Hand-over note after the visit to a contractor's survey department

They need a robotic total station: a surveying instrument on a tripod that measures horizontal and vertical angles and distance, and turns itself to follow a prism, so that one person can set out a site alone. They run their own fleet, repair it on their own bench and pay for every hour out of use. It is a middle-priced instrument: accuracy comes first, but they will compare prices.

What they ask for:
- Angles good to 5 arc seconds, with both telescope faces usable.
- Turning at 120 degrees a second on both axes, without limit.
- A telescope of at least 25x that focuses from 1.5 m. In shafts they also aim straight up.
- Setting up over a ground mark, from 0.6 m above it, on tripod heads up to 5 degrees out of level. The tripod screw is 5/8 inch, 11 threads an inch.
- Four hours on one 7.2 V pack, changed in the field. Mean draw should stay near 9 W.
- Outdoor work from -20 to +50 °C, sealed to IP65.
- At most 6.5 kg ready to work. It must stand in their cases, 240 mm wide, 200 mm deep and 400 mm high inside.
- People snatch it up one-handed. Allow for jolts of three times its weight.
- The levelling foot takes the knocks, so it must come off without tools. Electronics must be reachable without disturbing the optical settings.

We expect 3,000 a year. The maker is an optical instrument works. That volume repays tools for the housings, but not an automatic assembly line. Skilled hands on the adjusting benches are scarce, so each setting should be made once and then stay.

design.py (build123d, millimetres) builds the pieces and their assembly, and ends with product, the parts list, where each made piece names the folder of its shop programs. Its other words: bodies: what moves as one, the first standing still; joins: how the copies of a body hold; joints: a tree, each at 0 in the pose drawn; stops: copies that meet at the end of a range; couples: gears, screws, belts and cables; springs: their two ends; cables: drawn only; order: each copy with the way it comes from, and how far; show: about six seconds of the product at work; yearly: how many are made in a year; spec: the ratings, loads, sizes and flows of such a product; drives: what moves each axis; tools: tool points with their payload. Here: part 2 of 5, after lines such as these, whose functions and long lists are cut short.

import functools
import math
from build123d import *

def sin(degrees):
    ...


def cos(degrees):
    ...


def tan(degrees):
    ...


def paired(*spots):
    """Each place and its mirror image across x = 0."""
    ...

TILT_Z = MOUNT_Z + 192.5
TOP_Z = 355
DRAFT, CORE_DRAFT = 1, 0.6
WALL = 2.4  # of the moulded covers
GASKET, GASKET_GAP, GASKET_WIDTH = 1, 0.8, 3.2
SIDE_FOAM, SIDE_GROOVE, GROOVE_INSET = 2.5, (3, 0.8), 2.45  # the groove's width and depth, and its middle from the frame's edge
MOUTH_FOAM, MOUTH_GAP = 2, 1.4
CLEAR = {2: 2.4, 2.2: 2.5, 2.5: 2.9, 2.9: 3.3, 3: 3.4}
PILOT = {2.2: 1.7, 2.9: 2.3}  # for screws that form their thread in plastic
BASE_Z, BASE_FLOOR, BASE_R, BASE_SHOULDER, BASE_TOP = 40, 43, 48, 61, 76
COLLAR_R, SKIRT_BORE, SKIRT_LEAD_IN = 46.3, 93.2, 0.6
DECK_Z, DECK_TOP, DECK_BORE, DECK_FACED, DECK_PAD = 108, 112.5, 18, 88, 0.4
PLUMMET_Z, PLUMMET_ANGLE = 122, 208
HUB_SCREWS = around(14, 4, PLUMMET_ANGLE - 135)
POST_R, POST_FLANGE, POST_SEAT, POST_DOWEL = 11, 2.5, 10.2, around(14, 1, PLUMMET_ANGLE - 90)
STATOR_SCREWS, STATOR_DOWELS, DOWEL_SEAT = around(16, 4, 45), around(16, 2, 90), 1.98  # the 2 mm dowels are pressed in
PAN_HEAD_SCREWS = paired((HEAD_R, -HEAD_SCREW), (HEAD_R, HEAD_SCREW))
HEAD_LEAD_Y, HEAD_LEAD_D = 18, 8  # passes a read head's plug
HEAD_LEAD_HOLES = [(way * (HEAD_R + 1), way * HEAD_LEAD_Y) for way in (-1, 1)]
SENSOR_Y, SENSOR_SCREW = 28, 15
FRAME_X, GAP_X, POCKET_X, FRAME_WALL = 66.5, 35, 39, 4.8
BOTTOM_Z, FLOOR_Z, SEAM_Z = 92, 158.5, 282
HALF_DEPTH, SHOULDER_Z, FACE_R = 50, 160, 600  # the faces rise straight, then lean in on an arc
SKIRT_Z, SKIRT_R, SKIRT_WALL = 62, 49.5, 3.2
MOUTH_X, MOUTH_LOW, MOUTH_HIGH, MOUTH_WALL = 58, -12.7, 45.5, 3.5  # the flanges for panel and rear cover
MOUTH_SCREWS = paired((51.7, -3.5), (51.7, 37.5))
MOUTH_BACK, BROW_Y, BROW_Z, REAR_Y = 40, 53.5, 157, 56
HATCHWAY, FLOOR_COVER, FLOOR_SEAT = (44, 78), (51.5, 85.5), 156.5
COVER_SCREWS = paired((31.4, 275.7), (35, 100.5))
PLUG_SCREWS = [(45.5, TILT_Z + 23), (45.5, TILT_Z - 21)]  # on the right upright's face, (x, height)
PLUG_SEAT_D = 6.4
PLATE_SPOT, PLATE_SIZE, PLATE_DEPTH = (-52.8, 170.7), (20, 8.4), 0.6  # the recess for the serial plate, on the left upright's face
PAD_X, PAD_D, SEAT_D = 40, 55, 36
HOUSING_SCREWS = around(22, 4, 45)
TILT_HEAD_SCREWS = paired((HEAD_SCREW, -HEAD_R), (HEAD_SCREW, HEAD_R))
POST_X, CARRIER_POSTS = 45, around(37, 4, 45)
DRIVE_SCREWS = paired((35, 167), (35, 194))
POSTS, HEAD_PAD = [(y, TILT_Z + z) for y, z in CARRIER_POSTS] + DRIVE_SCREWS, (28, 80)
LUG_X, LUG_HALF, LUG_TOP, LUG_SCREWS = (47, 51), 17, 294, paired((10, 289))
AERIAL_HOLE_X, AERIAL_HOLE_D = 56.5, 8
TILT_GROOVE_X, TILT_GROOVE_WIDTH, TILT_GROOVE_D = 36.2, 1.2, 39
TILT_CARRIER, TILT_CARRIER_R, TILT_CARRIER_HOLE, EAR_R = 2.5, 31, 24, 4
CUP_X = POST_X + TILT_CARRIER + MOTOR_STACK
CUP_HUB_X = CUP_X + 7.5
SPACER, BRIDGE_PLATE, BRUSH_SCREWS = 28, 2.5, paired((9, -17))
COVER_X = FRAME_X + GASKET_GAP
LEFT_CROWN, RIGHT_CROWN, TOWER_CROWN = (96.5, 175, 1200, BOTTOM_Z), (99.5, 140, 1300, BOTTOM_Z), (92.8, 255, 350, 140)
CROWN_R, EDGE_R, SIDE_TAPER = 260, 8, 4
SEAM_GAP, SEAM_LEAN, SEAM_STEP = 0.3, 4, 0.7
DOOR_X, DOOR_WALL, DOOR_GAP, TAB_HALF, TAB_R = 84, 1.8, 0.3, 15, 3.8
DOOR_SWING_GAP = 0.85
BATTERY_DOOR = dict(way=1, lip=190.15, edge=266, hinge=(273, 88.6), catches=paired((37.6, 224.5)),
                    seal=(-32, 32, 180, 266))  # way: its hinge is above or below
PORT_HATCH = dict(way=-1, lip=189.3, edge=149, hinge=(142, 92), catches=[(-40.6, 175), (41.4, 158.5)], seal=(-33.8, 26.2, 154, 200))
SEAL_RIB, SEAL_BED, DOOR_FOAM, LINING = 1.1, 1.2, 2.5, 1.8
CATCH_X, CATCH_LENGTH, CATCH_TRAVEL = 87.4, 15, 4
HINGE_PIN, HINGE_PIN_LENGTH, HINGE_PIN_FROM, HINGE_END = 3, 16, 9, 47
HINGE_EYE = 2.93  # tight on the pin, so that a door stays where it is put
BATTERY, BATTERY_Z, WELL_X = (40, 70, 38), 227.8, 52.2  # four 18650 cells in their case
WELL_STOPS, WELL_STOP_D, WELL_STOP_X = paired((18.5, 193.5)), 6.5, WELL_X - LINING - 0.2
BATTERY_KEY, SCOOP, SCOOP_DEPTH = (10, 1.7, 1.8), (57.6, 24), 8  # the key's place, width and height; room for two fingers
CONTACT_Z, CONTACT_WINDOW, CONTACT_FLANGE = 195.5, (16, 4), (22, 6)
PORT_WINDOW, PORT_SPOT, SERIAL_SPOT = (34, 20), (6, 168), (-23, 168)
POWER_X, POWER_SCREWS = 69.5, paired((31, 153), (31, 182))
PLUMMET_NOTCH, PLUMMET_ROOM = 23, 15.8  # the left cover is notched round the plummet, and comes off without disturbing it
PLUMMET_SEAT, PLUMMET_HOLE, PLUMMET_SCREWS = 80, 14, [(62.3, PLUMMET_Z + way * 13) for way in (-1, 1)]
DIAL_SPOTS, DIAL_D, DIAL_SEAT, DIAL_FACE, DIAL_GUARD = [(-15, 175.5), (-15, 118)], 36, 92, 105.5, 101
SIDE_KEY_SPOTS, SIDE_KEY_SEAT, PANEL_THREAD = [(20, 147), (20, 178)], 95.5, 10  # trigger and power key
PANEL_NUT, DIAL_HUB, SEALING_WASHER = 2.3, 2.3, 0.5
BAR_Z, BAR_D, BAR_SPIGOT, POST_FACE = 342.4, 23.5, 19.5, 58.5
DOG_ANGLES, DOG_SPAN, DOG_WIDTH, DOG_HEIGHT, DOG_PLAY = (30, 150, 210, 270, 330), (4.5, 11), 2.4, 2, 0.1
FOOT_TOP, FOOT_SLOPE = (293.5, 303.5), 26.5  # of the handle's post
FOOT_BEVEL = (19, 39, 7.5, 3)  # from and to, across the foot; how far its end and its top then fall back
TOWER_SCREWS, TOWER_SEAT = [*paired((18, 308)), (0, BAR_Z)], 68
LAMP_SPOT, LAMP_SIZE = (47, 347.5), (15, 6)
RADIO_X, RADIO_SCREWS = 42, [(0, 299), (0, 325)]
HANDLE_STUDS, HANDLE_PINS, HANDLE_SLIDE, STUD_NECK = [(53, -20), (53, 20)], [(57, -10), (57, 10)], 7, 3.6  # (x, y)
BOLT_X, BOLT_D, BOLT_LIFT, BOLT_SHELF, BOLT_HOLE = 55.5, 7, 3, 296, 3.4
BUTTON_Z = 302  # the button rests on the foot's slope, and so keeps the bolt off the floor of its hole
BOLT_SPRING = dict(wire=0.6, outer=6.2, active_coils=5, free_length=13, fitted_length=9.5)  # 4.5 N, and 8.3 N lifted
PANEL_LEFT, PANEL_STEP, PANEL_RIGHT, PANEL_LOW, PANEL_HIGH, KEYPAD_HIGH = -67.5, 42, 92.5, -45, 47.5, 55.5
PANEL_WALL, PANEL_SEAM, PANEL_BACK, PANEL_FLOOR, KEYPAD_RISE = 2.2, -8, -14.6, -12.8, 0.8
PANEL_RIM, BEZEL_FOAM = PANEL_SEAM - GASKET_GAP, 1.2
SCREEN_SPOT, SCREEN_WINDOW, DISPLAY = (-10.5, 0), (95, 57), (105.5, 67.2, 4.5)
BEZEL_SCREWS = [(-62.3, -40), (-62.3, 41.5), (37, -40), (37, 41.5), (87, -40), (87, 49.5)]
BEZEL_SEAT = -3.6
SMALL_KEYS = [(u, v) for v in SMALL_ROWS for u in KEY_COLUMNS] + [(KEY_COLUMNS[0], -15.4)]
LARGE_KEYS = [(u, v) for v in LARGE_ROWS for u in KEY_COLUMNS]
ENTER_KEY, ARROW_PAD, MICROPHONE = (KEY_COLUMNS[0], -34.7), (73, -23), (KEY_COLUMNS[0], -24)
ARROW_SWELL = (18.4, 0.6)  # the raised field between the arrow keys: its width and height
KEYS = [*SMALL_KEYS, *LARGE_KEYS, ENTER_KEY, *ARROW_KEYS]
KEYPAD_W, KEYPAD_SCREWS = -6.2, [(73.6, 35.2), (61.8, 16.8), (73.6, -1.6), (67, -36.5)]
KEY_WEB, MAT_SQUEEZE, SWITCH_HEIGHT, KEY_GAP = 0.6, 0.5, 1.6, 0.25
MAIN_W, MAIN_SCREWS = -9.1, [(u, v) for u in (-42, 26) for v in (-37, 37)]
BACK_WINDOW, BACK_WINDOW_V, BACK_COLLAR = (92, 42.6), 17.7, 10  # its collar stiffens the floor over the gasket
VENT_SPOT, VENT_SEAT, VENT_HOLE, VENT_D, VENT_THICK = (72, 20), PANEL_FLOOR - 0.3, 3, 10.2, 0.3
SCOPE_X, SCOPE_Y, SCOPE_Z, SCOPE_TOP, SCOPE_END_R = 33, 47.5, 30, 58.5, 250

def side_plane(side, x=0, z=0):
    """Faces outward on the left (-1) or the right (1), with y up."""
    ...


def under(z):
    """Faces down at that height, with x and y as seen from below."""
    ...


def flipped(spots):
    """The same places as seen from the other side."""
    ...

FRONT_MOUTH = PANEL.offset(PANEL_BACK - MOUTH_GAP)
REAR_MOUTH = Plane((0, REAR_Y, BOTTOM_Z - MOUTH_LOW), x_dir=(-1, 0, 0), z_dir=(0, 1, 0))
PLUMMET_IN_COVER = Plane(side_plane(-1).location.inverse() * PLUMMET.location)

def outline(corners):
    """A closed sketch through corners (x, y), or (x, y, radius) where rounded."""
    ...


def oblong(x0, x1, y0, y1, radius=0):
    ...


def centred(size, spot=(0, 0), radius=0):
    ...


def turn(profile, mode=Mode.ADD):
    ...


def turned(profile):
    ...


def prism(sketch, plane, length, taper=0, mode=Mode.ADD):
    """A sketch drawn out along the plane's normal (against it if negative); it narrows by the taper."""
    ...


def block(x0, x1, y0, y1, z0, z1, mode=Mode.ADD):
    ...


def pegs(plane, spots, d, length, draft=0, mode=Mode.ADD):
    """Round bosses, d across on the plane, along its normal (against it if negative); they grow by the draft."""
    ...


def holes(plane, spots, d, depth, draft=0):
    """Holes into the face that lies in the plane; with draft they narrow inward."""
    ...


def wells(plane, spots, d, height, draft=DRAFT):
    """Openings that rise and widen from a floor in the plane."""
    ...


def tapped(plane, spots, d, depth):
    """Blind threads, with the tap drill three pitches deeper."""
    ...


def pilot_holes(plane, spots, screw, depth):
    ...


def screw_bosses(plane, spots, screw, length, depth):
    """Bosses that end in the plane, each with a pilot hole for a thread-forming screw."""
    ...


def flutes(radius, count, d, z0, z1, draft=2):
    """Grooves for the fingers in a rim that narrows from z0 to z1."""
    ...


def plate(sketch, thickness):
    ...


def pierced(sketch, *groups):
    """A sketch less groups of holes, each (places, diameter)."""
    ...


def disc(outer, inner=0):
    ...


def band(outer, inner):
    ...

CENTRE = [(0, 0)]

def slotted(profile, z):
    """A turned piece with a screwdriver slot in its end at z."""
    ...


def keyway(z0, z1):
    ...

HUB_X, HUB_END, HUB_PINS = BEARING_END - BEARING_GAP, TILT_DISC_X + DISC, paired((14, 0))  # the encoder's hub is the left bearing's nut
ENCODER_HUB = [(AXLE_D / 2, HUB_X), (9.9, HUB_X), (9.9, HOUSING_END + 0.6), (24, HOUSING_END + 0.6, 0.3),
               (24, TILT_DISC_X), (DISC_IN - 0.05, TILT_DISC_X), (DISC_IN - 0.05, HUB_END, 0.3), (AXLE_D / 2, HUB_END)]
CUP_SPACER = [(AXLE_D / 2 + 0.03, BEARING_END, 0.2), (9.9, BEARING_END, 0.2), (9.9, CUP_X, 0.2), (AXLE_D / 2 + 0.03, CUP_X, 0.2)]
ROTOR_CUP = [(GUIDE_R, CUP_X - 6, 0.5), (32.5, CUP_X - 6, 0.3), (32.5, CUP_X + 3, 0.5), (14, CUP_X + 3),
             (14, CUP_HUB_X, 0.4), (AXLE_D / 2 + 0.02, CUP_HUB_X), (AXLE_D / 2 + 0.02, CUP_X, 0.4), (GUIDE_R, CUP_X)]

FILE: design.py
def make_encoder_hub():
    with BuildPart() as hub:
        turn(ENCODER_HUB)
        holes(Plane.XY.offset(HUB_END), HUB_PINS, 3, HUB_END - HUB_X)  # for a pin spanner
    return hub.part


def make_cup_spacer():
    return turned(CUP_SPACER)


def make_rotor_cup():
    with BuildPart() as cup:
        turn(ROTOR_CUP)
        keyway(CUP_X, CUP_HUB_X)
    return cup.part


def tilt_carrier_outline():
    with BuildSketch() as shape:
        Circle(TILT_CARRIER_R)
        for angle in (45, 135):
            SlotCenterToCenter(2 * math.hypot(*CARRIER_POSTS[0]), 2 * EAR_R + 0.6, rotation=angle)
        fillet([v for v in shape.vertices() if abs(math.hypot(v.X, v.Y) - TILT_CARRIER_R) < 0.01 and abs(v.Y) > 1], 3)
    return pierced(shape.sketch, (CENTRE, TILT_CARRIER_HOLE), (CARRIER_POSTS, CLEAR[3]))


def make_tilt_carrier():
    return plate(pierced(tilt_carrier_outline(), (STATOR_SCREWS, 2.5), (STATOR_DOWELS, DOWEL_SEAT)), TILT_CARRIER)


def bridge_outline():
    return pierced(outline([(-31, -31, 4), (31, -31, 4), (31, -22, 4), (14, -12, 4), (-14, -12, 4), (-31, -22, 4)]), (CARRIER_POSTS[2:], CLEAR[3]))


def make_brush_bridge():
    return plate(pierced(bridge_outline(), (BRUSH_SCREWS, 2.5)), BRIDGE_PLATE)


# ================================================================ Frame
def face_depth(z):
    """Half the depth of an upright at that height."""
    return HALF_DEPTH - FACE_R + math.sqrt(FACE_R**2 - max(z - SHOULDER_Z, 0) ** 2)


def side_outline(inset, bottom, top, low_r, high_r, ridge=0):
    """The alidade from the side. A ridge at top and bottom is the draft of a piece that parts in the middle."""
    half, radius = HALF_DEPTH - inset, FACE_R - inset
    high = HALF_DEPTH - FACE_R + math.sqrt(radius**2 - (top - SHOULDER_Z) ** 2)
    with BuildSketch() as shape:
        with BuildLine():
            Polyline((0, bottom), (half, bottom + ridge), (half, SHOULDER_Z))
            RadiusArc((half, SHOULDER_Z), (high, top), -radius)
            Polyline((high, top), (0, top + ridge), (0, bottom))
        make_face()
        fillet(shape.vertices().sort_by_distance((half, bottom, 0))[0], low_r)
        fillet(shape.vertices().sort_by_distance((high, top, 0))[0], high_r)
        mirror(about=Plane.YZ)
    return shape.sketch


def skirt_housing():
    """The drum round the pan joint, under a deck that falls to both sides."""
    with BuildPart() as drum:
        pegs(Plane((0, 0, SKIRT_Z), x_dir=(0, 1, 0)), CENTRE, 2 * SKIRT_R, 60)
        prism(outline([(-60, 50), (60, 50), (60, DECK_TOP), (0, DECK_TOP + 1), (-60, DECK_TOP)]), Plane.XZ.offset(-60), 120, mode=Mode.INTERSECT)
    return drum.part


def frame_pocket(side, stock=0):
    """The room in one upright, with its half of the tunnel under the telescope; pads and bosses for the tilt joint stand in it."""
    ceiling = SEAM_Z - FRAME_WALL - (0.5 if side > 0 else 0)
    with BuildPart() as room:
        prism(side_outline(FRAME_WALL, BOTTOM_Z + FRAME_WALL + 0.4, ceiling, 14 - FRAME_WALL, 4), side_plane(side, FRAME_X + 1), -FRAME_X - 1, DRAFT)
        add(skirt_housing(), mode=Mode.SUBTRACT)
        saddle = [(0, FLOOR_Z - 5.2), (side * POCKET_X, FLOOR_Z - 4.5, 11), (side * POCKET_X, 300), (0, 300)]
        prism(outline(saddle), Plane.XZ.offset(-60), 120, mode=Mode.SUBTRACT)
        for y, z in COVER_SCREWS:  # the upper bosses fill the corners, the lower ones stand on the floor
            boss = centred((15, 15), (y + math.copysign(4.5, y), z + 4.5), 3) if z > FLOOR_Z else centred((6, 15), (y, z - 4.5), 2.9)
            prism(boss, side_plane(side, FRAME_X + 2), 14 - FRAME_X, -DRAFT, Mode.SUBTRACT)
        pegs(side_plane(side, PAD_X + stock, TILT_Z), CENTRE, PAD_D - 2 * stock * tan(10), -3 - stock, 10, Mode.SUBTRACT)
        if side < 0:
            prism(centred(HEAD_PAD, radius=3), side_plane(side, POCKET_X - 1, TILT_Z), PAD_X + stock - POCKET_X + 1, 5, Mode.SUBTRACT)
            pegs(side_plane(side, WELL_STOP_X + stock), WELL_STOPS, WELL_STOP_D - 2 * stock * tan(3), -14 - stock, 3, Mode.SUBTRACT)
        else:
            pegs(side_plane(side, POST_X + stock), POSTS, 7.5 - 2 * stock * tan(3), -9 - stock, 3, Mode.SUBTRACT)
        pegs(side_plane(side, PAD_X + 1, TILT_Z), CENTRE, SEAT_D - 1, -7, -3)
    return room.part


def skirt_room():
    with BuildPart() as room:
        pegs(Plane.XY.offset(SKIRT_Z), CENTRE, 2 * (SKIRT_R - SKIRT_WALL), DECK_Z - 0.5 - SKIRT_Z, -DRAFT)
    return room.part


def mouth_heights(mouth):
    return [mouth.from_local_coords((0, v)).Z for v in (MOUTH_LOW, MOUTH_HIGH)]


def mouth_window(mouth):
    """The way through a flange into the tunnel, less the bosses of its screws."""
    way = 1 if mouth.z_dir.Y > 0 else -1
    low, high = mouth_heights(mouth)
    inner = Plane((0, way * MOUTH_BACK, 0), x_dir=(-way, 0, 0), z_dir=(0, way, 0))
    edge = MOUTH_X - MOUTH_WALL - 0.6
    with BuildPart() as window:
        prism(oblong(-edge, edge, low + MOUTH_WALL + 0.8, high - MOUTH_WALL - 0.4, 1.5), inner, 45, -DRAFT)
        for u, v in MOUTH_SCREWS:
            z = mouth.from_local_coords((u, v, -3)).Z
            prism(centred((14, 14), (u + math.copysign(4, u), z + math.copysign(3.8, v)), 3.1), inner.offset(-1), 47, DRAFT, Mode.SUBTRACT)
    return window.part


def floor_opening(stock=0):
    """The seat of the floor cover, the hatchway in it, and the deck below, with a faced pad for the prism post and the tilt sensor."""
    with BuildPart() as opening:
        prism(centred([size + 1 for size in FLOOR_COVER], radius=8), Plane.XY.offset(FLOOR_SEAT), 10, -DRAFT)
        prism(centred(HATCHWAY, radius=5), Plane.XY.offset(FLOOR_SEAT), DECK_TOP - DECK_PAD - FLOOR_SEAT, DRAFT)
        pad = outline([(-18, -18, 15), (18, -18, 15), (18, SENSOR_Y + 7, 6), (-18, SENSOR_Y + 7, 6)])
        prism(pad, Plane.XY.offset(DECK_TOP - DECK_PAD), DECK_PAD + stock, 5, Mode.SUBTRACT)
    return opening.part


def plummet_notch(grow):
    return oblong(PLUMMET_NOTCH - grow, 80, PLUMMET_Z - PLUMMET_ROOM - grow, PLUMMET_Z + PLUMMET_ROOM + grow, 15 + grow)


def seal_line(side, grow=0):
    """The middle of the gasket round a flank of the frame, or a line so far outside it; on the left it follows the cover's notch."""
    inset = GROOVE_INSET
    with BuildSketch() as line:
        add(side_outline(inset, BOTTOM_Z + inset + 0.4, SEAM_Z - inset, 14 - inset, 4.5 - inset))
        if side < 0:
            add(plummet_notch(LINING / 2), mode=Mode.SUBTRACT)
            fillet(line.vertices().sort_by_distance((2 * HALF_DEPTH, PLUMMET_Z, 0))[:2], 2)
        if grow:
            offset(amount=grow)
    return line.sketch


def seal_band(side, width):
    return band(seal_line(side, width / 2), seal_line(side, -width / 2))


LOWER_FACE, BEZEL_HOLES = Plane.XZ.offset(HALF_DEPTH - 0.2), [(-x, z) for x, z in PLUMMET_SCREWS]  # behind the panel


def plug_seat(x, z):
    """The spot face of a screw in the right upright's face."""
    return Plane((x, 0.9 - face_depth(z), z), x_dir=(1, 0, 0), z_dir=(0, -1, 0))


def make_frame(stock=0):
    """With stock: the casting."""
    face = FRAME_X + stock
    with BuildPart() as frame:
        prism(side_outline(0.2, BOTTOM_Z, 300, 14, 0.3, 0.8), side_plane(1, -face), 2 * face)
        for way in (-1, 1):
            prism(oblong(-GAP_X, GAP_X, FLOOR_Z, 320, 8), Plane.XZ, way * 60, -DRAFT, Mode.SUBTRACT)
        prism(outline([(-60, SEAM_Z + 0.2), (0, SEAM_Z + 1), (60, SEAM_Z + 0.2), (60, 310), (-60, 310)]),
              side_plane(1, -70), 140, mode=Mode.SUBTRACT)
        fillet([e for e in frame.edges() if abs(e.center().X) < GAP_X + 1.1 and abs(e.center().Y) > 40 and FLOOR_Z - 2 < e.center().Z < SEAM_Z], 4)
        add(skirt_housing())
        for mouth in (FRONT_MOUTH, REAR_MOUTH):
            way = 1 if mouth.z_dir.Y > 0 else -1
            low, high = mouth_heights(mouth)
            with BuildPart():
                prism(oblong(-MOUTH_X - 1.1, MOUTH_X + 1.1, low - 0.9, high + 1, 4.5), Plane.XZ, -way * 80, DRAFT)
                split(bisect_by=mouth, keep=Keep.BOTTOM)
        with BuildPart() as brow:  # over the panel
            prism(oblong(-MOUTH_X, MOUTH_X, mouth_heights(FRONT_MOUTH)[1] - 8, BROW_Z + 0.2, 5), Plane.XZ.offset(45), BROW_Y - 45, 2)
            fillet(brow.faces().sort_by(Axis.Y)[0].edges(), 3.5)
        for way in (-1, 1):  # the lug for the tower
            prism(oblong(-LUG_X[1] - 0.7, -LUG_X[0] + 0.7, SEAM_Z - 1, LUG_TOP + 0.7), Plane.XZ, way * LUG_HALF, DRAFT)

        add([frame_pocket(side, stock) for side in (-1, 1)], mode=Mode.SUBTRACT)
        for mouth in (FRONT_MOUTH, REAR_MOUTH):
            with BuildPart(mode=Mode.SUBTRACT):
                add(mouth_window(mouth))
                add(skirt_housing(), mode=Mode.SUBTRACT)
        add([floor_opening(stock), skirt_room()], mode=Mode.SUBTRACT)
        for x, z in PLUG_SCREWS:
            wells(plug_seat(x, z), CENTRE, PLUG_SEAT_D, 4, 8)
        prism(centred(PLATE_SIZE, PLATE_SPOT, 2), Plane.XZ.offset(face_depth(PLATE_SPOT[1]) - 0.2 - PLATE_DEPTH), 2, -10, Mode.SUBTRACT)
        if stock:
            return frame.part

        # Machined faces, seats and threads
        with BuildPart(mode=Mode.SUBTRACT):
            block(-70, 70, -45, 45, SEAM_Z, 300)
            block(-LUG_X[1], -LUG_X[0], -LUG_HALF - 1, LUG_HALF + 1, SEAM_Z, LUG_TOP, Mode.SUBTRACT)
        holes(side_plane(-1, LUG_X[1]), LUG_SCREWS, CLEAR[3], 5)
        top = Plane.XY.offset(SEAM_Z)
        holes(top, [(-AERIAL_HOLE_X, 0)], AERIAL_HOLE_D, 7)
        holes(top, HANDLE_STUDS + HANDLE_PINS, 4, 8)
        holes(top, [(BOLT_X, 0)], BOLT_D + 0.2, BOLT_HOLE)
        for side in (-1, 1):
            pad = side_plane(side, PAD_X, TILT_Z)
            tapped(side_plane(side, FRAME_X), COVER_SCREWS, 3, 7)
            prism(seal_band(side, SIDE_GROOVE[0]), side_plane(side, FRAME_X), -SIDE_GROOVE[1], mode=Mode.SUBTRACT)
            holes(pad, CENTRE, SEAT_D, 7)
            wells(side_plane(side, TILT_GROOVE_X, TILT_Z), CENTRE, TILT_GROOVE_D, TILT_GROOVE_WIDTH, 0)
            holes(pad, HOUSING_SCREWS, 3, 7)
        holes(side_plane(-1, PAD_X, TILT_Z), TILT_HEAD_SCREWS, 2.5, 7)
        tapped(side_plane(1, POST_X, TILT_Z), CARRIER_POSTS, 3, 6.3)
        tapped(side_plane(1, POST_X), DRIVE_SCREWS, 3, 5.5)
        for mouth in (FRONT_MOUTH, REAR_MOUTH):
            tapped(mouth, MOUTH_SCREWS, 3, 6.5)
        for x, z in PLUG_SCREWS:
            holes(plug_seat(x, z), CENTRE, 3, 5.5)
        holes(LOWER_FACE, BEZEL_HOLES, CLEAR[2.2], FRAME_WALL + 0.5)
        deck = under(DECK_Z)
        wells(deck, CENTRE, DECK_FACED, 1, 0)
        holes(deck, CENTRE, DECK_BORE, 6)
        holes(deck, flipped(HUB_SCREWS), CLEAR[3], 6)
        holes(deck, PAN_HEAD_SCREWS, 2.5, 6)
        holes(deck, flipped(paired((SENSOR_SCREW, SENSOR_Y))), 3, 6)
        holes(deck, HEAD_LEAD_HOLES, HEAD_LEAD_D, 6)
        holes(deck, flipped(POST_DOWEL), 3, 6)
        holes(under(SKIRT_Z), CENTRE, SKIRT_BORE, BASE_TOP + 1 - SKIRT_Z)
        holes(under(SKIRT_Z), CENTRE, SKIRT_BORE + 2 * SKIRT_LEAD_IN, SKIRT_LEAD_IN + 0.1, 45)
    return frame.part


def side_gasket_outline(side):
    return seal_band(side, SIDE_GROOVE[0] - 0.4)


def make_side_gasket():
    return plate(side_gasket_outline(1), SIDE_FOAM)


def make_left_gasket():
    return plate(side_gasket_outline(-1), SIDE_FOAM)


BEZEL_X, BEZEL_EDGE = FRAME_X - SIDE_GROOVE[1], HALF_DEPTH - FRAME_WALL - 0.05  # level with the groove's floor, and against the frame's wall
BEZEL_LEG, BEZEL_PILOTS, BEZEL_PILOT_DEPTH = Plane.YZ.offset(BEZEL_EDGE), [(z, x) for x, z in PLUMMET_SCREWS], 9.4


def make_plummet_bezel(drilled=True):
    """A plate with a hood that stands square to the plummet, and a leg that is bonded and screwed to the frame."""
    top, hood = Plane.XY.offset(BEZEL_X), PLUMMET_HOLE / 2 + 1 + LINING
    with BuildSketch() as shape:
        add(plummet_notch(WALL))
        add(side_outline(HALF_DEPTH - BEZEL_EDGE, BOTTOM_Z + FRAME_WALL + 0.5, SEAM_Z, 14 - FRAME_WALL, 4), mode=Mode.INTERSECT)
    with BuildPart() as bezel:
        prism(shape.sketch, top, -WALL, DRAFT)
        low, high = [z for _, z in PLUMMET_SCREWS]
        for leg in (oblong(BEZEL_EDGE - LINING, BEZEL_EDGE, low, high), *[oblong(34, BEZEL_EDGE, z - 2.5, z + 2.5) for z in (low, high)]):
            prism(leg, top, -6, DRAFT)
        for inset, start, mode in ((0, top, Mode.ADD), (LINING, top.offset(-WALL), Mode.SUBTRACT)):
            near, far, half = PLUMMET_NOTCH + 0.7 + inset, BEZEL_EDGE - 0.1 - inset, hood - inset
            with BuildPart(mode=mode):
                prism(outline([(near, PLUMMET_Z - half, half - 0.5), (far, PLUMMET_Z - half, 3), (far, PLUMMET_Z + half, 3),
                               (near, PLUMMET_Z + half, half - 0.5)]), start, 16, DRAFT)
                split(bisect_by=PLUMMET_IN_COVER.offset(PLUMMET_SEAT - inset), keep=Keep.BOTTOM)
        if drilled:
            holes(PLUMMET_IN_COVER.offset(PLUMMET_SEAT), CENTRE, PLUMMET_HOLE, 6)
            holes(BEZEL_LEG, BEZEL_PILOTS, PILOT[2.2], BEZEL_PILOT_DEPTH)
    return bezel.part


def mouth_gasket_outline():
    return band(*(oblong(inset - MOUTH_X, MOUTH_X - inset, MOUTH_LOW + inset + 0.4, MOUTH_HIGH - inset - 0.4, 4.5 - inset)
                  for inset in (0, GASKET_WIDTH)))


def make_mouth_gasket():
    return plate(mouth_gasket_outline(), MOUTH_FOAM)


def make_floor_cover():
    with BuildPart() as cover:
        prism(centred(FLOOR_COVER, radius=7.5), Plane.XY, 1.6, 5)
        with BuildPart():  # a rib that finds the hatchway
            prism(centred([size - 0.6 for size in HATCHWAY], radius=4.8), Plane.XY, -2, 3)
            prism(centred([size - 3.2 for size in HATCHWAY], radius=3.5), Plane.XY.offset(-2), 2, 3, Mode.SUBTRACT)
    return cover.part


def make_rear_cover():
    """Closes the flange for a second display."""
    rim, depth = Plane.XY.offset(MOUTH_GAP), 5.5
    with BuildPart() as cover:
        prism(oblong(-MOUTH_X, MOUTH_X, MOUTH_LOW, MOUTH_HIGH, 5), rim, depth, 8)
        fillet(cover.edges().group_by(Axis.Z)[-1], 2.5)
        prism(oblong(3 - MOUTH_X, MOUTH_X - 3, MOUTH_LOW + 3, MOUTH_HIGH - 3, 2.5), rim, depth - WALL, 8, Mode.SUBTRACT)
        pegs(rim, MOUTH_SCREWS, 9.4, 3.5, DRAFT)
        pegs(Plane.XY, MOUTH_SCREWS, 6, MOUTH_GAP)
        for u, v in MOUTH_SCREWS[1::2]:  # a rib from screw to screw keeps each long edge on the gasket
            prism(centred((2 * u - 8, 1.4), (0, v)), rim.offset(depth - WALL), -10, CORE_DRAFT)
        wells(Plane.XY.offset(3), MOUTH_SCREWS, 6.2, 5)
        holes(Plane.XY.offset(3), MOUTH_SCREWS, CLEAR[3], 3)
    return cover.part


# ================================================================ Side covers, doors, tower and handle
def pod(crown, inset=0):
    """A crowned flank of the alidade, up to the top of the handle; covers and doors are cut from it."""
    reach, height, radius, foot = crown
    sweep_angle = math.degrees(math.asin((TOP_Z + 30 - height) / radius))
    top, fall = reach - inset, 60**2 / 2 / (CROWN_R - inset)
    with BuildSketch() as plan:
        with BuildLine():
            Bezier((-60, top - fall), (0, top + fall), (60, top - fall))
            Polyline((60, top - fall), (60, 50), (-60, 50), (-60, top - fall))
        make_face()
    swing = Axis((0, height, reach - radius), (1, 0, 0))
    with BuildPart() as flank:
        revolve((Plane.XZ.offset(-height) * plan.sketch).rotate(swing, -sweep_angle), swing, 2 * sweep_angle)
        prism(side_outline(inset - 0.3, foot + inset, TOP_Z - inset + 0.3, 14 - inset, 10.5 - inset),
              Plane.XY.offset(58), 44, SIDE_TAPER, Mode.INTERSECT)
        fillet(flank.faces().filter_by(GeomType.REVOLUTION).sort_by(SortBy.AREA)[-1].edges(), EDGE_R - inset)
    return flank.part


ACROSS = Plane((-70, 0, 0), x_dir=(0, 1, 0), z_dir=(1, 0, 0))  # sketches of (height, distance from the middle)


def cover_form(side, inset=0):
    """A side cover's outside, or with an inset the room in it."""
    top, start = SEAM_Z - SEAM_GAP - inset, COVER_X - (1 if inset else 0)
    with BuildPart() as form:
        add(pod(LEFT_CROWN if side < 0 else RIGHT_CROWN, inset))
        prism(outline([(80, start), (top, start), (top - 40 * tan(DRAFT), start + 40), (80, start + 40)]), ACROSS, 140, mode=Mode.INTERSECT)
        if not inset:
            lid = form.faces().filter_by(GeomType.PLANE).sort_by(Axis.Y)[-1]
            fillet([e for e in lid.edges() if e.center().Z > COVER_X + 1], 2)
    return form.part


def cover_bosses():
    """Left standing in a cover's room; the upper ones fill its corners."""
    for x, y in COVER_SCREWS:
        boss = centred((16, 16), (x + math.copysign(3.3, x), y + 3.3), 4.6) if y > FLOOR_Z else centred((9.4, 9.4), (x, y), 4.6)
        prism(boss, Plane.XY.offset(COVER_X - 2), 37, -CORE_DRAFT, Mode.SUBTRACT)


def cover_wells():
    seat = Plane.XY.offset(FRAME_X + 3)
    pegs(Plane.XY.offset(FRAME_X), COVER_SCREWS, 5.1, GASKET_GAP)  # they limit the gasket's squeeze
    wells(seat, COVER_SCREWS, 6.2, 32, 0.7)
    holes(seat, COVER_SCREWS, CLEAR[3], 3)


def door_outline(door, grow=0, shoulder=0):
    """A door from its lip to its far edge, with the tab of its hinge."""
    way = door["way"]
    lip, edge, tip = door["lip"] - way * (grow + shoulder), door["edge"] + way * (grow + shoulder), door["hinge"][0] + way * (TAB_R + grow)
    half = [(60, lip), (60, edge), (TAB_HALF + grow, edge), (TAB_HALF + grow, tip)]
    return outline(half + [(-x, y) for x, y in reversed(half)])

def left_recesses(grow=0):
    """What the doors, the battery and the plummet take out of the left cover."""
    with BuildSketch() as doors:
        for door in (BATTERY_DOOR, PORT_HATCH):
            add(door_outline(door, DOOR_GAP + grow, DOOR_SWING_GAP))
    with BuildPart() as recess:
        prism(doors.sketch, Plane.XY.offset(DOOR_X - DOOR_GAP - (WALL if grow else 0)), 20, -DRAFT)
        for door in (BATTERY_DOOR, PORT_HATCH):  # the tab swings into this step
            size = (2 * (TAB_HALF + grow), 2 * (TAB_R + grow))
            prism(centred(size, (0, door["hinge"][0])), Plane.XY.offset(DOOR_X - 2 - grow), 3, -5)
        y, x = PORT_HATCH["hinge"]
        for way in (-1, 1):  # the drill for the hatch's pins starts in these grooves
            prism(centred((30 + 2 * grow, 4.2 + 2 * grow), (way * 45, y)), Plane.XY.offset(x - 2.1 - grow), 10, -DRAFT)
        well = [size + 0.6 + 2 * grow for size in BATTERY[:2]]
        prism(centred(well, (0, BATTERY_Z), 3 + grow), Plane.XY.offset(WELL_X - grow), DOOR_X - WELL_X + grow, -0.6)
        scoops = [size + 2 * grow for size in SCOOP]
        prism(centred(scoops, (0, BATTERY_Z), 6 + grow), Plane.XY.offset(DOOR_X - SCOOP_DEPTH - grow), SCOOP_DEPTH + grow, -3)
        prism(plummet_notch(grow), Plane.XY.offset(COVER_X - 2), 36, -DRAFT)
    return recess.part


def hinge_plane(door, way):
    return Plane((way * HINGE_END, *door["hinge"]), x_dir=(0, 1, 0), z_dir=(way, 0, 0))


def door_gasket_outline(play=0):
    """One sheet under both doors, with windows for the battery and the sockets."""
    with BuildSketch() as shape:
        low, high, wide = 152.6 - play, 266.8 + play, BATTERY_DOOR["seal"][1] + 1.8 + play
        add(outline([(-35.2 - play, low, 2), (27.6 + play, low, 2), (27.6 + play, 186 - play, 1), (wide, 186 - play, 2),
                     (wide, high, 2), (-wide, high, 2), (-wide, 197), (-35.2 - play, 193)]))
        for size, radius in ((BATTERY[:2], 3), (SCOOP, 6)):
            add(centred([length + 1.6 - 8 * play for length in size], (0, BATTERY_Z), radius), mode=Mode.SUBTRACT)
        add(oblong(play - 31.4, 23.8 - play, 157.2 + play, 178.8 - play, 2), mode=Mode.SUBTRACT)
    return shape.sketch


def make_door_gasket():
    return plate(door_gasket_outline(), DOOR_FOAM)


def make_keyhole_cap():
    """Closes a catch's keyhole from inside."""
    with BuildPart() as cap:
        prism(centred((8.2, 14.4), radius=3), Plane.XY, 3.4, 3)
        prism(centred((6, 12.2), radius=1.9), Plane.XY, 2.3, 3, Mode.SUBTRACT)
    return cap.part


KEY_RIB = DOOR_X - DOOR_GAP - SEAL_BED - WELL_X


def battery_key(play):
    """The rib along the top of the well, or with play the groove in the pack."""
    (u, width, height), top = BATTERY_KEY, BATTERY_Z + BATTERY[1] / 2
    return oblong(u - width / 2 - play, u + width / 2 + play, top - height - play, top + 1.5)


def make_left_cover(drilled=True):
    deck = Plane.XY.offset(DOOR_X - DOOR_GAP)
    with BuildPart() as cover:
        add(cover_form(-1))
        with BuildPart(mode=Mode.SUBTRACT):  # the doors' seam runs on round the foot of the cover, as a step
            block(-60, 60, 80, PORT_HATCH["edge"], DOOR_X - DOOR_GAP, 100)
            add(Pos(0, 0, 2 * SEAM_STEP) * pod(LEFT_CROWN, SEAM_STEP), mode=Mode.SUBTRACT)
        with BuildPart():  # the battery well reaches into the frame
            add(left_recesses(LINING))
            block(-25, 25, 185, 275, 40, COVER_X, Mode.INTERSECT)
        with BuildPart(mode=Mode.SUBTRACT):
            add(cover_form(-1, WALL))
            add(left_recesses(LINING), mode=Mode.SUBTRACT)
            cover_bosses()
            block(-32, 32, BATTERY_DOOR["hinge"][0] + TAB_R, SEAM_Z, DOOR_X - 2 - LINING, 100, Mode.SUBTRACT)  # joins the door's recess to the top
            for door in (BATTERY_DOOR, PORT_HATCH):  # knuckles keep the pins' holes out of the sealed room
                y, x = door["hinge"]
                for way in (-1, 1):
                    prism(centred((40, 5), (way * (TAB_HALF + 20), y)), Plane.XY.offset(x - 2.5), 10, -DRAFT, Mode.SUBTRACT)
        add(left_recesses(), mode=Mode.SUBTRACT)
        cover_wells()
        # Sockets, contacts and the power board
        screw_bosses(under(POWER_X), flipped(POWER_SCREWS), 2.2, DOOR_X - POWER_X - 1, 6)
        prism(door_gasket_outline(0.15), deck, -SEAL_BED, mode=Mode.SUBTRACT)
        prism(centred(PORT_WINDOW, PORT_SPOT, 2), deck, -WALL, mode=Mode.SUBTRACT)
        holes(deck, [SERIAL_SPOT], PANEL_THREAD + 0.2, WALL)
        prism(centred(CONTACT_WINDOW, (0, CONTACT_Z), 1), Plane.XY.offset(WELL_X), -LINING, mode=Mode.SUBTRACT)
        prism(battery_key(0), Plane.XY.offset(WELL_X), KEY_RIB, 0.5)  # a pack that is the wrong way round meets it at the mouth
        for door in (BATTERY_DOOR, PORT_HATCH):  # keyholes for the catches
            for x, y in door["catches"]:
                prism(centred((3, 5.2), (x, y - door["way"]), 1.4), deck, -WALL, mode=Mode.SUBTRACT)
                prism(centred((5.6, 7.6), (x, y - door["way"] * (CATCH_TRAVEL + 1)), 2.75), deck, -WALL, mode=Mode.SUBTRACT)
        if drilled:
            for door in (BATTERY_DOOR, PORT_HATCH):
                for way in (-1, 1):
                    holes(hinge_plane(door, way), CENTRE, HINGE_PIN - 0.1, HINGE_END - TAB_HALF)
    return cover.part


def make_right_cover():
    seat, key_seat = Plane.XY.offset(DIAL_SEAT), Plane.XY.offset(SIDE_KEY_SEAT)
    with BuildPart() as cover:
        add(cover_form(1))
        with BuildPart() as guard:  # round the lower dial
            pegs(Plane.XY.offset(DIAL_GUARD), DIAL_SPOTS[1:], DIAL_D + 6, DIAL_SEAT - DIAL_GUARD, 4)
            fillet(guard.edges().group_by(Axis.Z)[-1], 1.2)
        with BuildPart(mode=Mode.SUBTRACT):
            add(cover_form(1, WALL))
            cover_bosses()
            pegs(seat.offset(-WALL), DIAL_SPOTS, DIAL_D + 5.4, 12, 4, Mode.SUBTRACT)
            pegs(key_seat.offset(-WALL), SIDE_KEY_SPOTS, 20.4, 10, 10, Mode.SUBTRACT)
        cover_wells()
        wells(seat, DIAL_SPOTS, DIAL_D + 1.4, 10, 4)
        wells(key_seat, SIDE_KEY_SPOTS, 16.4, 10, 10)
        holes(seat, DIAL_SPOTS, PANEL_THREAD + 0.2, WALL)
        holes(key_seat, SIDE_KEY_SPOTS, PANEL_THREAD + 0.2, WALL)
    return cover.part


def catch_recess(place, grow):
    """Open to the door's nearer edge."""
    (x, y), size = place, (30, CATCH_LENGTH + CATCH_TRAVEL + 2 * grow)
    return centred(size, (x + math.copysign(size[0] / 2 - 5.9 - grow, x), y))


def door_piece(door, drilled):
    way = door["way"]
    hinge, hinge_x = door["hinge"]
    slides = [(x, y - way * CATCH_TRAVEL / 2) for x, y in door["catches"]]  # a catch slides away from the hinge
    rim, floor = Plane.XY.offset(DOOR_X), Plane.XY.offset(CATCH_X)
    nose = Plane((0, hinge, hinge_x), z_dir=(0, way, 1))
    with BuildPart() as piece:
        add(pod(LEFT_CROWN))
        prism(door_outline(door), rim, 15, DRAFT, Mode.INTERSECT)
        split(bisect_by=nose.offset(TAB_R - 0.2), keep=Keep.BOTTOM)
        with BuildPart(mode=Mode.SUBTRACT):
            add(pod(LEFT_CROWN, DOOR_WALL))
            prism(door_outline(door, -DOOR_WALL), rim, 15, DRAFT, Mode.INTERSECT)
            split(bisect_by=nose.offset(TAB_R - 0.2 - DOOR_WALL), keep=Keep.BOTTOM)
            left, right, bottom, top = door["seal"]  # a rib that presses on the gasket
            with BuildPart(mode=Mode.SUBTRACT):
                prism(oblong(left, right, bottom, top), rim.offset(-1), 16, -CORE_DRAFT)
                prism(oblong(left + SEAL_RIB, right - SEAL_RIB, bottom + SEAL_RIB, top - SEAL_RIB), rim.offset(-1), 16, CORE_DRAFT, Mode.SUBTRACT)
            for side in (-1, 1):
                prism(centred((1.6, 12), (side * (HINGE_PIN_FROM + 0.5), hinge + way)), rim.offset(15), -15, 0.6, Mode.SUBTRACT)
                if door is BATTERY_DOOR:  # ribs keep the battery on its contacts
                    prism(centred((1.1, 44), (side * 11, BATTERY_Z)), Plane.XY.offset(WELL_X + BATTERY[2] + 0.2), 8, -0.6, Mode.SUBTRACT)
            for place in slides:
                prism(catch_recess(place, 0.2 + 1.6), floor.offset(-DOOR_WALL), 15, -DRAFT, Mode.SUBTRACT)
        for place in slides:
            prism(catch_recess(place, 0.2), floor, 12, -DRAFT, Mode.SUBTRACT)
            prism(centred((3.3, CATCH_TRAVEL + 3.05), place, 1.5), floor, -DOOR_WALL, mode=Mode.SUBTRACT)
        if drilled:
            for side in (-1, 1):
                holes(hinge_plane(door, side).offset(TAB_HALF - HINGE_END), CENTRE, HINGE_EYE, TAB_HALF - HINGE_PIN_FROM + 1)
    return piece.part


def make_battery_door(drilled=True):
    return door_piece(BATTERY_DOOR, drilled)


def make_port_hatch(drilled=True):
    return door_piece(PORT_HATCH, drilled)


CATCH_HOLE = 3.9


def make_catch():
    with BuildPart() as catch:
        prism(centred((13.6, CATCH_LENGTH), (1.3, 0), 1), Plane.XY, 7, 2)
        prism(outline([(-6, -1), (8.4, -1), (8.4, 4.3, 4.2), (-6, 5.6)]), Plane.XZ.offset(-10), 20, mode=Mode.INTERSECT)
        for y in (-4.6, 4.6):  # cored from behind
            prism(centred((8, 2.8), (0, y), 0.8), Plane.XY, 2.8, 2, Mode.SUBTRACT)
        holes(under(0), CENTRE, 2.42, CATCH_HOLE)
    return catch.part


CATCH_RAMP, CATCH_TIP = [(2.5, -6.5), (2.1, -6.2)], (1.25, 3.5)  # the ramp draws the door onto its foam; the tip is knurled
CATCH_STUD = [(0, -7.8), (2.5, -7.8, 0.3), *CATCH_RAMP, (1.25, -6.2), (1.25, -3.3), (2.5, -3.3), (2.5, -2.5),
              (1.5, -2.5), (1.5, 0), (CATCH_TIP[0], 0), (*CATCH_TIP, 0.4), (0, CATCH_TIP[1])]


def make_catch_stud():
    return turned(CATCH_STUD)


def tower_seam(side=1):
    """The leaning plane between the grey shells and their yellow covers."""
    return Plane((0, SEAM_Z, COVER_X - 0.4), x_dir=(1, 0, 0), z_dir=(0, side * sin(SEAM_LEAN), side * cos(SEAM_LEAN)))


def tower_cover(side):
    seat = Plane.XY.offset(TOWER_SEAT)
    with BuildPart() as cover:
        for inset, mode in ((0, Mode.ADD), (WALL, Mode.SUBTRACT)):
            low = SEAM_Z + SEAM_GAP + inset
            with BuildPart(mode=mode) as form:
                add(pod(TOWER_CROWN, inset))
                prism(outline([(low - 0.1, 60), (370, 60), (370, 100), (low + 0.6, 100)]), ACROSS, 140, mode=Mode.INTERSECT)
                split(bisect_by=tower_seam().offset(-inset / 4))
                if inset:
                    pegs(seat, TOWER_SCREWS, 9.4, 30, 0.5, Mode.SUBTRACT)
                else:
                    sole = form.faces().filter_by(GeomType.PLANE).sort_by(Axis.Y)[0]
                    fillet([e for e in sole.edges() if e.center().Z > COVER_X + 1], 1 if side < 0 else 3)
        wells(seat.offset(WALL), TOWER_SCREWS, 6.2, 30, 0.5)
        holes(seat.offset(WALL), TOWER_SCREWS, CLEAR[2.9], WALL)
    return cover.part


def make_tower_cover():
    return tower_cover(-1)


def make_handle_cover():
    return tower_cover(1)


SOLE_Z = SEAM_Z + 0.2


def shell_form(inset, profile):
    """A grey shell's outside, or the room in it, out to a profile of (height, distance from the middle)."""
    low = SOLE_Z + inset if inset else 150
    with BuildPart() as form:
        prism(side_outline(inset + 0.1, 140, TOP_Z - inset, 5, 10.2 - inset), Plane.XY.offset(COVER_X + 1), -36, DRAFT)
        prism(outline(profile), ACROSS, 140, mode=Mode.INTERSECT)
        if inset:
            prism(outline([(low - 0.1, 70), (low + 0.6, 30), (370, 30), (370, 70)]), ACROSS, 140, mode=Mode.INTERSECT)
        else:
            flank = [f for f in form.faces() if abs(f.normal_at().Z + sin(DRAFT)) < 0.002 and f.center().Y > SEAM_Z - 70]
            fillet([e for f in flank for e in f.edges()
                    if e.center().Y > SOLE_Z - 5 and e.center().Z < COVER_X and sum(e in g.edges() for g in flank) == 1], 2)
            block(-60, 60, 100, SOLE_Z, 0, 100, Mode.SUBTRACT)
        split(bisect_by=tower_seam().offset(inset / 4), keep=Keep.BOTTOM)
    return form.part


FRONT_OF_TOWER = Plane((0, 0, 0), x_dir=(0, 0, 1), z_dir=(1, 0, 0))  # sketches of (distance from the middle, -height)
LABEL_RECESS = [(face_depth(329) + 1, 332), (face_depth(329) - 0.7, 329), (face_depth(299) - 3.4, 299), (face_depth(295) + 1, 294)]


def tower_front():
    """The recess for the handle's label, and the opening for the lamp window."""
    with BuildPart() as cuts:
        prism(outline([*LABEL_RECESS, (45, 294), (45, 332)]), Plane.XY.offset(37), 27)
        prism(centred((24, 50), (50, -313), 1.5), FRONT_OF_TOWER.offset(20), 30, -3, Mode.INTERSECT)
        prism(centred(LAMP_SIZE, (LAMP_SPOT[0], -LAMP_SPOT[1]), 2.9), FRONT_OF_TOWER.offset(15.5), 30, -DRAFT)
    return cuts.part


def tower_sole():
    """The window over the frame's lug."""
    with BuildPart() as cut:
        block(-LUG_HALF - 1.2, LUG_HALF + 1.2, SOLE_Z - 1, SOLE_Z + WALL + 0.7, LUG_X[0], AERIAL_HOLE_X + 5.5)
    return cut.part


def make_tower():
    with BuildPart() as tower:
        add(shell_form(0, [(275, GAP_X), (370, GAP_X), (370, 70), (275, 70)]))
        with BuildPart(mode=Mode.SUBTRACT):
            add(shell_form(WALL, [(275, GAP_X + WALL), (370, GAP_X + WALL), (370, 70), (275, 70)]))
            prism(outline([*[(x - 2.2, y) for x, y in LABEL_RECESS], (45, 294), (45, 332)]), Plane.XY.offset(GAP_X), 35, DRAFT / 2, Mode.SUBTRACT)
            pegs(Plane.XY.offset(GAP_X + 8.2), [(0, BAR_Z)], BAR_SPIGOT + 4, -8, DRAFT, Mode.SUBTRACT)
        wells(under(GAP_X + 6), [(0, -BAR_Z)], BAR_SPIGOT + 0.3, 7)
        screw_bosses(Plane.XY.offset(TOWER_SEAT), TOWER_SCREWS[:2], 2.9, TOWER_SEAT - GAP_X - 1, 9)
        screw_bosses(Plane.XY.offset(TOWER_SEAT), TOWER_SCREWS[2:], 2.9, TOWER_SEAT - GAP_X - 7, 9)
        for u, v in LUG_SCREWS:  # webs to the sole
            prism(centred((1.6, 5.5), (u, v - 3)), Plane.XY.offset(LUG_X[0]), GAP_X + 1 - LUG_X[0], -CORE_DRAFT)
        screw_bosses(Plane.XY.offset(LUG_X[0]), LUG_SCREWS, 2.9, LUG_X[0] - GAP_X - 1, 9.7)
        screw_bosses(Plane.XY.offset(RADIO_X), RADIO_SCREWS, 2.2, RADIO_X - GAP_X - 1, 5.6)
        add([tower_front(), tower_sole()], mode=Mode.SUBTRACT)
    return tower.part


def make_lamp_window():
    with BuildPart() as window:
        prism(centred([size - 0.1 for size in LAMP_SIZE], radius=2.85), Plane.XY.offset(4.2), -4.2, DRAFT)
        prism(centred([size - 0.1 for size in LAMP_SIZE], radius=2.85), Plane.XY.offset(4.2), 1, 40)
        prism(centred([size - 3.4 for size in LAMP_SIZE], radius=1.2), Plane.XY, 3, 2, Mode.SUBTRACT)
    return window.part


def post_profile(inset):
    """The post and its sloping foot, as (height, distance from the middle)."""
    drop = inset * 0.6
    return [(275, GAP_X - 1.2 + inset), (FOOT_TOP[0] - drop, GAP_X + 3.5 + inset, 5 - inset),
            (FOOT_TOP[1] - drop, POST_FACE + inset, 5 + inset), (370, POST_FACE + inset), (370, 70), (275, 70)]


def foot_bevels(inset):
    """What the bevels along both edges of the foot leave standing; they run out into the post."""
    sections = []
    for y, end, top in ((-FOOT_BEVEL[1], *FOOT_BEVEL[2:]), (-FOOT_BEVEL[0], -1, -1), (FOOT_BEVEL[0], -1, -1), FOOT_BEVEL[1:]):
        end, top, face = end + 1.15 * inset, top + inset, POST_FACE + inset - 1
        corners = [(275, GAP_X - 1.2 + end), (FOOT_TOP[0] - top + end * tan(FOOT_SLOPE), GAP_X + 3.5 + end, 3),
                   (FOOT_TOP[1] - top, face, 8), (370, face), (370, 75), (275, 75)]
        sections.append(ACROSS.offset(70 + y) * outline(corners))
    with BuildPart() as form:
        loft(sections, ruled=True)
    return form.part


def post_sole():
    """Keyholes for the frame's studs, slots for its guide pins, and the way of the bolt."""
    sole = Plane((0, SOLE_Z - 1, 0), x_dir=(0, 0, 1), z_dir=(0, 1, 0))
    with BuildPart() as cuts:
        for x, y in HANDLE_STUDS:
            prism(oblong(x - HANDLE_SLIDE, x + 2.6, y - 2.5, y + 2.5, 2), sole, WALL + 1.8)
            pegs(sole, [(x - HANDLE_SLIDE, y)], 8.8, WALL + 1.8)
        for x, y in HANDLE_PINS:
            prism(oblong(x - HANDLE_SLIDE - 2.03, x + 2.03, y - 2.1, y + 2.1, 2), sole, WALL + 1.8)
        pegs(sole, [(BOLT_X, 0)], BOLT_D + 0.3, WALL + 1.8)
        pegs(sole, [(BOLT_X, 0)], 3.7, 26, -0.5)
    return cuts.part


def bar_dogs(play=0):
    """The dogs in the post's socket, or with play their notches in the bar."""
    with BuildPart() as dogs:
        for angle in DOG_ANGLES:
            dog = oblong(DOG_SPAN[0] - play, DOG_SPAN[1], -DOG_WIDTH / 2 - play, DOG_WIDTH / 2 + play, 0.6 + play)
            prism(Rot(0, 0, angle) * dog, Plane.XY.offset(BAR_TO), -DOG_HEIGHT - play, 2)
    return dogs.part


def make_handle_post():
    with BuildPart() as post:
        add(shell_form(0, post_profile(0)))
        sole = post.faces().filter_by(GeomType.PLANE).sort_by(Axis.Y)[0]
        chamfer([e for e in sole.edges() if e.center().Z < COVER_X - 1], 1.3)
        add(foot_bevels(0), mode=Mode.INTERSECT)
        with BuildPart(mode=Mode.SUBTRACT):
            add(shell_form(WALL, post_profile(WALL)))
            add(foot_bevels(WALL), mode=Mode.INTERSECT)
            pegs(Plane.XY.offset(POST_FACE + 4.4), [(0, BAR_Z)], BAR_SPIGOT + 4, -4, DRAFT, Mode.SUBTRACT)
            prism(oblong(-5, 5, BOLT_SHELF - 0.15, BOLT_SHELF + 2.2), Plane.XY.offset(GAP_X),
                  BOLT_X + 5 - GAP_X, 0.5, Mode.SUBTRACT)  # the spring's seat
        wells(under(POST_FACE + 2.2), [(0, -BAR_Z)], BAR_SPIGOT + 0.1, 3)
        add(Pos(0, BAR_Z) * bar_dogs())
        screw_bosses(Plane.XY.offset(TOWER_SEAT), TOWER_SCREWS[:2], 2.9, TOWER_SEAT - POST_FACE - 1, 8.4)
        pegs(Plane.XY.offset(TOWER_SEAT), [(0, BAR_Z)], 7, POST_FACE + 3 - TOWER_SEAT, DRAFT)
        holes(Plane.XY.offset(TOWER_SEAT), [(0, BAR_Z)], CLEAR[2.9] + 0.2, 9, 0.6)
        add(post_sole(), mode=Mode.SUBTRACT)
    return post.part


BAR_FROM, BAR_TO = -GAP_X - 5.5, POST_FACE + 2.2


def make_handle_bar():
    r, spigot = BAR_D / 2, BAR_SPIGOT / 2
    with BuildPart() as bar:
        turn([(0, BAR_TO), (spigot, BAR_TO, 0.4), (spigot, POST_FACE - 0.05),
              (r - 0.3, POST_FACE - 0.25), (r, POST_FACE - 0.5), (r, 0.6 - GAP_X), (r - 0.3, 0.35 - GAP_X),
              (spigot, 0.15 - GAP_X), (spigot, BAR_FROM, 0.5), (8.3, BAR_FROM),
              (7.4, BAR_TO - 3.5), (3.4, BAR_TO - 3.5), (3.1, BAR_TO - 13), (0, BAR_TO - 13)])
        pilot_holes(Plane.XY.offset(BAR_TO), CENTRE, 2.9, 10.5)
        add(bar_dogs(DOG_PLAY), mode=Mode.SUBTRACT)
        for way in (-1, 1):  # the seam of its cap
            prism(outline([(way * 9.6, 5.7), (way * 13, 4.1), (way * 13, 6.3)]), Plane.XY.offset(-GAP_X), POST_FACE + GAP_X, mode=Mode.SUBTRACT)
    return bar.part


HANDLE_STUD = [(0, -6), (2, -6, 0.5), (2, -1.3), (1.5, -1.3), (1.5, 0), (2.35, 0), (2.35, STUD_NECK - 0.2),
               (4, STUD_NECK - 0.2), (4, STUD_NECK + 2, 0.4), (0, STUD_NECK + 2)]
BOLT_Z = SEAM_Z - BOLT_LIFT + 0.4
BOLT_COLLAR = BOLT_SHELF - BOLT_SPRING["fitted_length"] - BOLT_Z
BOLT_STOP, BOLT_TOP = BOLT_SHELF - BOLT_LIFT - BOLT_Z, BUTTON_Z + 4 - BOLT_Z
HANDLE_BOLT = [(0, 0), (BOLT_D / 2, 0, 0.5), (BOLT_D / 2, BOLT_COLLAR), (2.3, BOLT_COLLAR),
               (2.3, BOLT_STOP), (1.5, BOLT_STOP), (1.5, BOLT_TOP, 0.3), (0, BOLT_TOP)]


def make_handle_stud():
    return slotted(HANDLE_STUD, STUD_NECK + 2)


def make_handle_bolt():
    return turned(HANDLE_BOLT)


BUTTON_HALF, BUTTON_BACK, BUTTON_HOLE = 6, 2.4, 4.2


def make_handle_button(drilled=True):
    """Lies in the hollow between foot and post; the finger lifts it by the 2 mm ledge over its hollow face."""
    face = [(-4.9, -1), (-2.6, 4.4, 5), (0.6, 7.8, 3), (0.6, 11.2), (-1.4, 11.2), (-1.3, 12.7, 0.6)]
    side = outline([(-4.8, -4.8 * tan(FOOT_SLOPE)), *face, (BUTTON_BACK, 13), (BUTTON_BACK, BUTTON_BACK * tan(FOOT_SLOPE), 4.5)])
    with BuildPart() as button:
        for way in (-1, 1):
            prism(side, Plane.XZ, way * BUTTON_HALF, CORE_DRAFT)
        if drilled:
            turn([(0, -2), (1.45, -2), (1.45, BUTTON_HOLE), (0, BUTTON_HOLE + 0.9)], Mode.SUBTRACT)
    return button.part


def make_jog_dial():
    r, height = DIAL_D / 2, DIAL_FACE - DIAL_SEAT - 0.8
    with BuildPart() as dial:
        turn([(r - 2.4, 0), (r, 0), (r - 0.4, height - 0.8, -2.2), (0, height), (0, height - 1.9), (r - 2.8, height - 2.8)])
        flutes(r + 0.3, 30, 2, 0, height)
        hub = Plane.XY.offset(DIAL_HUB)
        pegs(hub, CENTRE, 10, height - 1.5 - DIAL_HUB, DRAFT)
        prism(band(disc(3), oblong(1.54, 4, -4, 4)), hub, 7, 0.52, Mode.SUBTRACT)  # for the encoder's knurled 6 mm shaft with a flat
    return dial.part


# ================================================================ Control panel
def panel_outline(inset):
    round_r = max(4.5 - inset, 1)
    left, right, low, step = PANEL_LEFT + inset, PANEL_RIGHT - inset, PANEL_LOW + inset, PANEL_STEP + inset
    return outline([(left, low, round_r), (right, low, round_r), (right, KEYPAD_HIGH - inset, round_r), (step, KEYPAD_HIGH - inset, round_r),
                    (step, PANEL_HIGH - inset, 1 + inset), (left, PANEL_HIGH - inset, round_r)])


def bezel_form(inset):
    """The bezel's outside or the room in it: two faces, each sloping off at top and bottom."""
    screen = [(-50, -10), (-50, -2.8 - inset), (-37, -inset), (35.5, -inset), (58, -4.4 - inset), (58, -10)]
    keypad = [(-50, -10), (-50, -1.6 - inset), (-41, KEYPAD_RISE - inset), (44.5, KEYPAD_RISE - inset), (58, -2.2 - inset), (58, -10)]
    with BuildPart() as form:
        prism(outline(screen), Plane.YZ.offset(-70), 165)
        with BuildPart():
            prism(outline(keypad), Plane.YZ.offset(35), 60)
            split(bisect_by=Plane((PANEL_STEP + inset / 2, 0, -1 - inset), z_dir=(1, 0, -0.6)))
        with BuildPart(mode=Mode.INTERSECT) as rim:
            prism(panel_outline(inset), Plane.XY.offset(PANEL_SEAM), 10, 2)
    return form.part


def key_outlines(play):
    with BuildSketch() as keys:
        with Locations(*SMALL_KEYS):
            Circle(3.4 + play)
        with Locations(*LARGE_KEYS):
            Circle(3.6 + play)
        add(centred((10 + 2 * play, 9 + 2 * play), ENTER_KEY, 2.6 + play))
        for k in range(4):
            arrow = outline([(4.3 - play, -2.2 - play, 0.8), (8.4 + play, -5.2 - play, 1.2),
                             (10.2 + play, 0, 6), (8.4 + play, 5.2 + play, 1.2), (4.3 - play, 2.2 + play, 0.8)])
            add(Pos(*ARROW_PAD) * Rot(0, 0, 90 * k) * arrow)
    return keys.sketch


def make_bezel():
    ceiling = Plane.XY.offset(-PANEL_WALL)
    with BuildPart() as bezel:
        add(bezel_form(0))
        with BuildPart(mode=Mode.SUBTRACT):
            add(bezel_form(PANEL_WALL))
            for u, v in BEZEL_SCREWS:  # their bosses run into the rim
                prism(centred((7, 13), (u, v + math.copysign(3, v)), 3.4), Plane.XY.offset(PANEL_SEAM), 9, -3, Mode.SUBTRACT)
        prism(centred((ARROW_SWELL[0],) * 2, ARROW_PAD, 5), Plane.XY.offset(KEYPAD_RISE), ARROW_SWELL[1], 40)
        prism(centred(SCREEN_WINDOW, SCREEN_SPOT, 0.8), ceiling, 3, -20, Mode.SUBTRACT)
        prism(key_outlines(0.25), ceiling.offset(KEYPAD_RISE), PANEL_WALL + ARROW_SWELL[1], mode=Mode.SUBTRACT)
        holes(Plane.XY.offset(KEYPAD_RISE), [MICROPHONE], 2, PANEL_WALL)
        wells(Plane.XY.offset(BEZEL_SEAT), BEZEL_SCREWS, 5.2, 5, 2)
        holes(Plane.XY.offset(BEZEL_SEAT), BEZEL_SCREWS, CLEAR[2.2] + 0.1, BEZEL_SEAT - PANEL_SEAM, DRAFT)
        screw_bosses(under(MAIN_W), flipped(MAIN_SCREWS), 2.2, -MAIN_W - 1.5, 6)
        screw_bosses(under(KEYPAD_W), flipped(KEYPAD_SCREWS), 2.2, -KEYPAD_W - 0.5, 5.6)
    return bezel.part


def make_panel_back():
    """Screwed to the frame's flange from inside."""
    rim, floor = Plane.XY.offset(PANEL_RIM), Plane.XY.offset(PANEL_FLOOR)
    with BuildPart() as back:
        prism(panel_outline(0), rim, PANEL_BACK - PANEL_RIM, 6)
        prism(panel_outline(PANEL_WALL - 0.3), rim, PANEL_FLOOR - PANEL_RIM, 6, Mode.SUBTRACT)
        pegs(rim, BEZEL_SCREWS, 6.6, PANEL_FLOOR - PANEL_RIM - 0.5, DRAFT)
        pegs(rim, BEZEL_SCREWS, 3.9, GASKET_GAP)  # they limit the gasket's squeeze
        pilot_holes(Plane.XY.offset(PANEL_SEAM), BEZEL_SCREWS, 2.2, 5.7)
        prism(centred([size + 3.4 for size in BACK_WINDOW], (0, BACK_WINDOW_V), 4.7), Plane.XY.offset(PANEL_BACK), -BACK_COLLAR, CORE_DRAFT)
        prism(centred(BACK_WINDOW, (0, BACK_WINDOW_V), 3), floor, PANEL_BACK - BACK_COLLAR - PANEL_FLOOR, -CORE_DRAFT, Mode.SUBTRACT)
        pegs(Plane.XY.offset(PANEL_BACK), MOUTH_SCREWS, 6, -MOUTH_GAP)
        holes(floor, MOUTH_SCREWS, CLEAR[3], 4)
        wells(Plane.XY.offset(VENT_SEAT), [VENT_SPOT], VENT_D + 0.6, PANEL_FLOOR - VENT_SEAT)
        holes(floor, [VENT_SPOT], VENT_HOLE, PANEL_FLOOR - PANEL_BACK)
    return back.part


def bezel_gasket_outline():
    """Between bezel and back, with an ear round each screw."""
    with BuildSketch() as shape:
        add(band(panel_outline(0.1), panel_outline(PANEL_WALL)))
        for u, v in BEZEL_SCREWS:
            corner = math.copysign(3, u) if abs(u) > MOUTH_X else 0
            add(centred((7 + 2 * abs(corner), 13), (u + corner, v + math.copysign(3, v)), 3))
        add(panel_outline(0.1), mode=Mode.INTERSECT)
    return pierced(shape.sketch, (BEZEL_SCREWS, 4))


def make_bezel_gasket():
    return plate(bezel_gasket_outline(), BEZEL_FOAM)


def keypad_outline(inset=0):
    left, right, low, high = 46.5 + inset, 88 - inset, -42 + inset, 45.8 - inset
    return outline([(left, low, 1.5), (80.5 - inset, low, 1.5), (right, -32.5 + inset, 1.5), (right, high, 1.5), (left, high, 1.5)])


def make_key_mat():
    top, foot, plunger = KEYPAD_RISE - PANEL_WALL, KEYPAD_W - MAT_SQUEEZE, KEYPAD_W + SWITCH_HEIGHT + KEY_GAP
    with BuildPart() as mat:
        prism(keypad_outline(0.4), Plane.XY.offset(foot), top - foot)
        prism(keypad_outline(1.8), Plane.XY.offset(foot), top - KEY_WEB - foot, mode=Mode.SUBTRACT)
        pegs(Plane.XY.offset(plunger), KEYS, 2.8, top - plunger, 3)
        prism(key_outlines(0), Plane.XY.offset(top), PANEL_WALL + 1.6, 2)
        fillet([e for f in mat.faces().group_by(Axis.Z)[-1] for e in f.edges()], 0.6)
        holes(Plane.XY.offset(top), KEYPAD_SCREWS, 4.1, KEY_WEB)  # they grip the bezel's bosses
    return mat.part


def display_gasket_outline():
    return band(centred(DISPLAY[:2], radius=1), centred([size + 1 for size in SCREEN_WINDOW], radius=1))


def make_display_gasket():
    return plate(display_gasket_outline(), GASKET)


def display_pad_outline():
    return centred((60, 50), radius=4)


def make_display_pad():
    return plate(display_pad_outline(), 2)


# ================================================================ Telescope
def scope_plan(inset=0):
    """The housing from above, with its crowned ends."""
    with BuildSketch() as plan:
        Rectangle(2 * (SCOPE_X - inset), 3 * SCOPE_Y)
        for way in (-1, 1):
            with Locations((0, way * (SCOPE_Y - SCOPE_END_R))):
                Circle(SCOPE_END_R - inset, mode=Mode.INTERSECT)
        fillet(plan.vertices(), max(4.5 - inset, 1.2))
    return plan.sketch
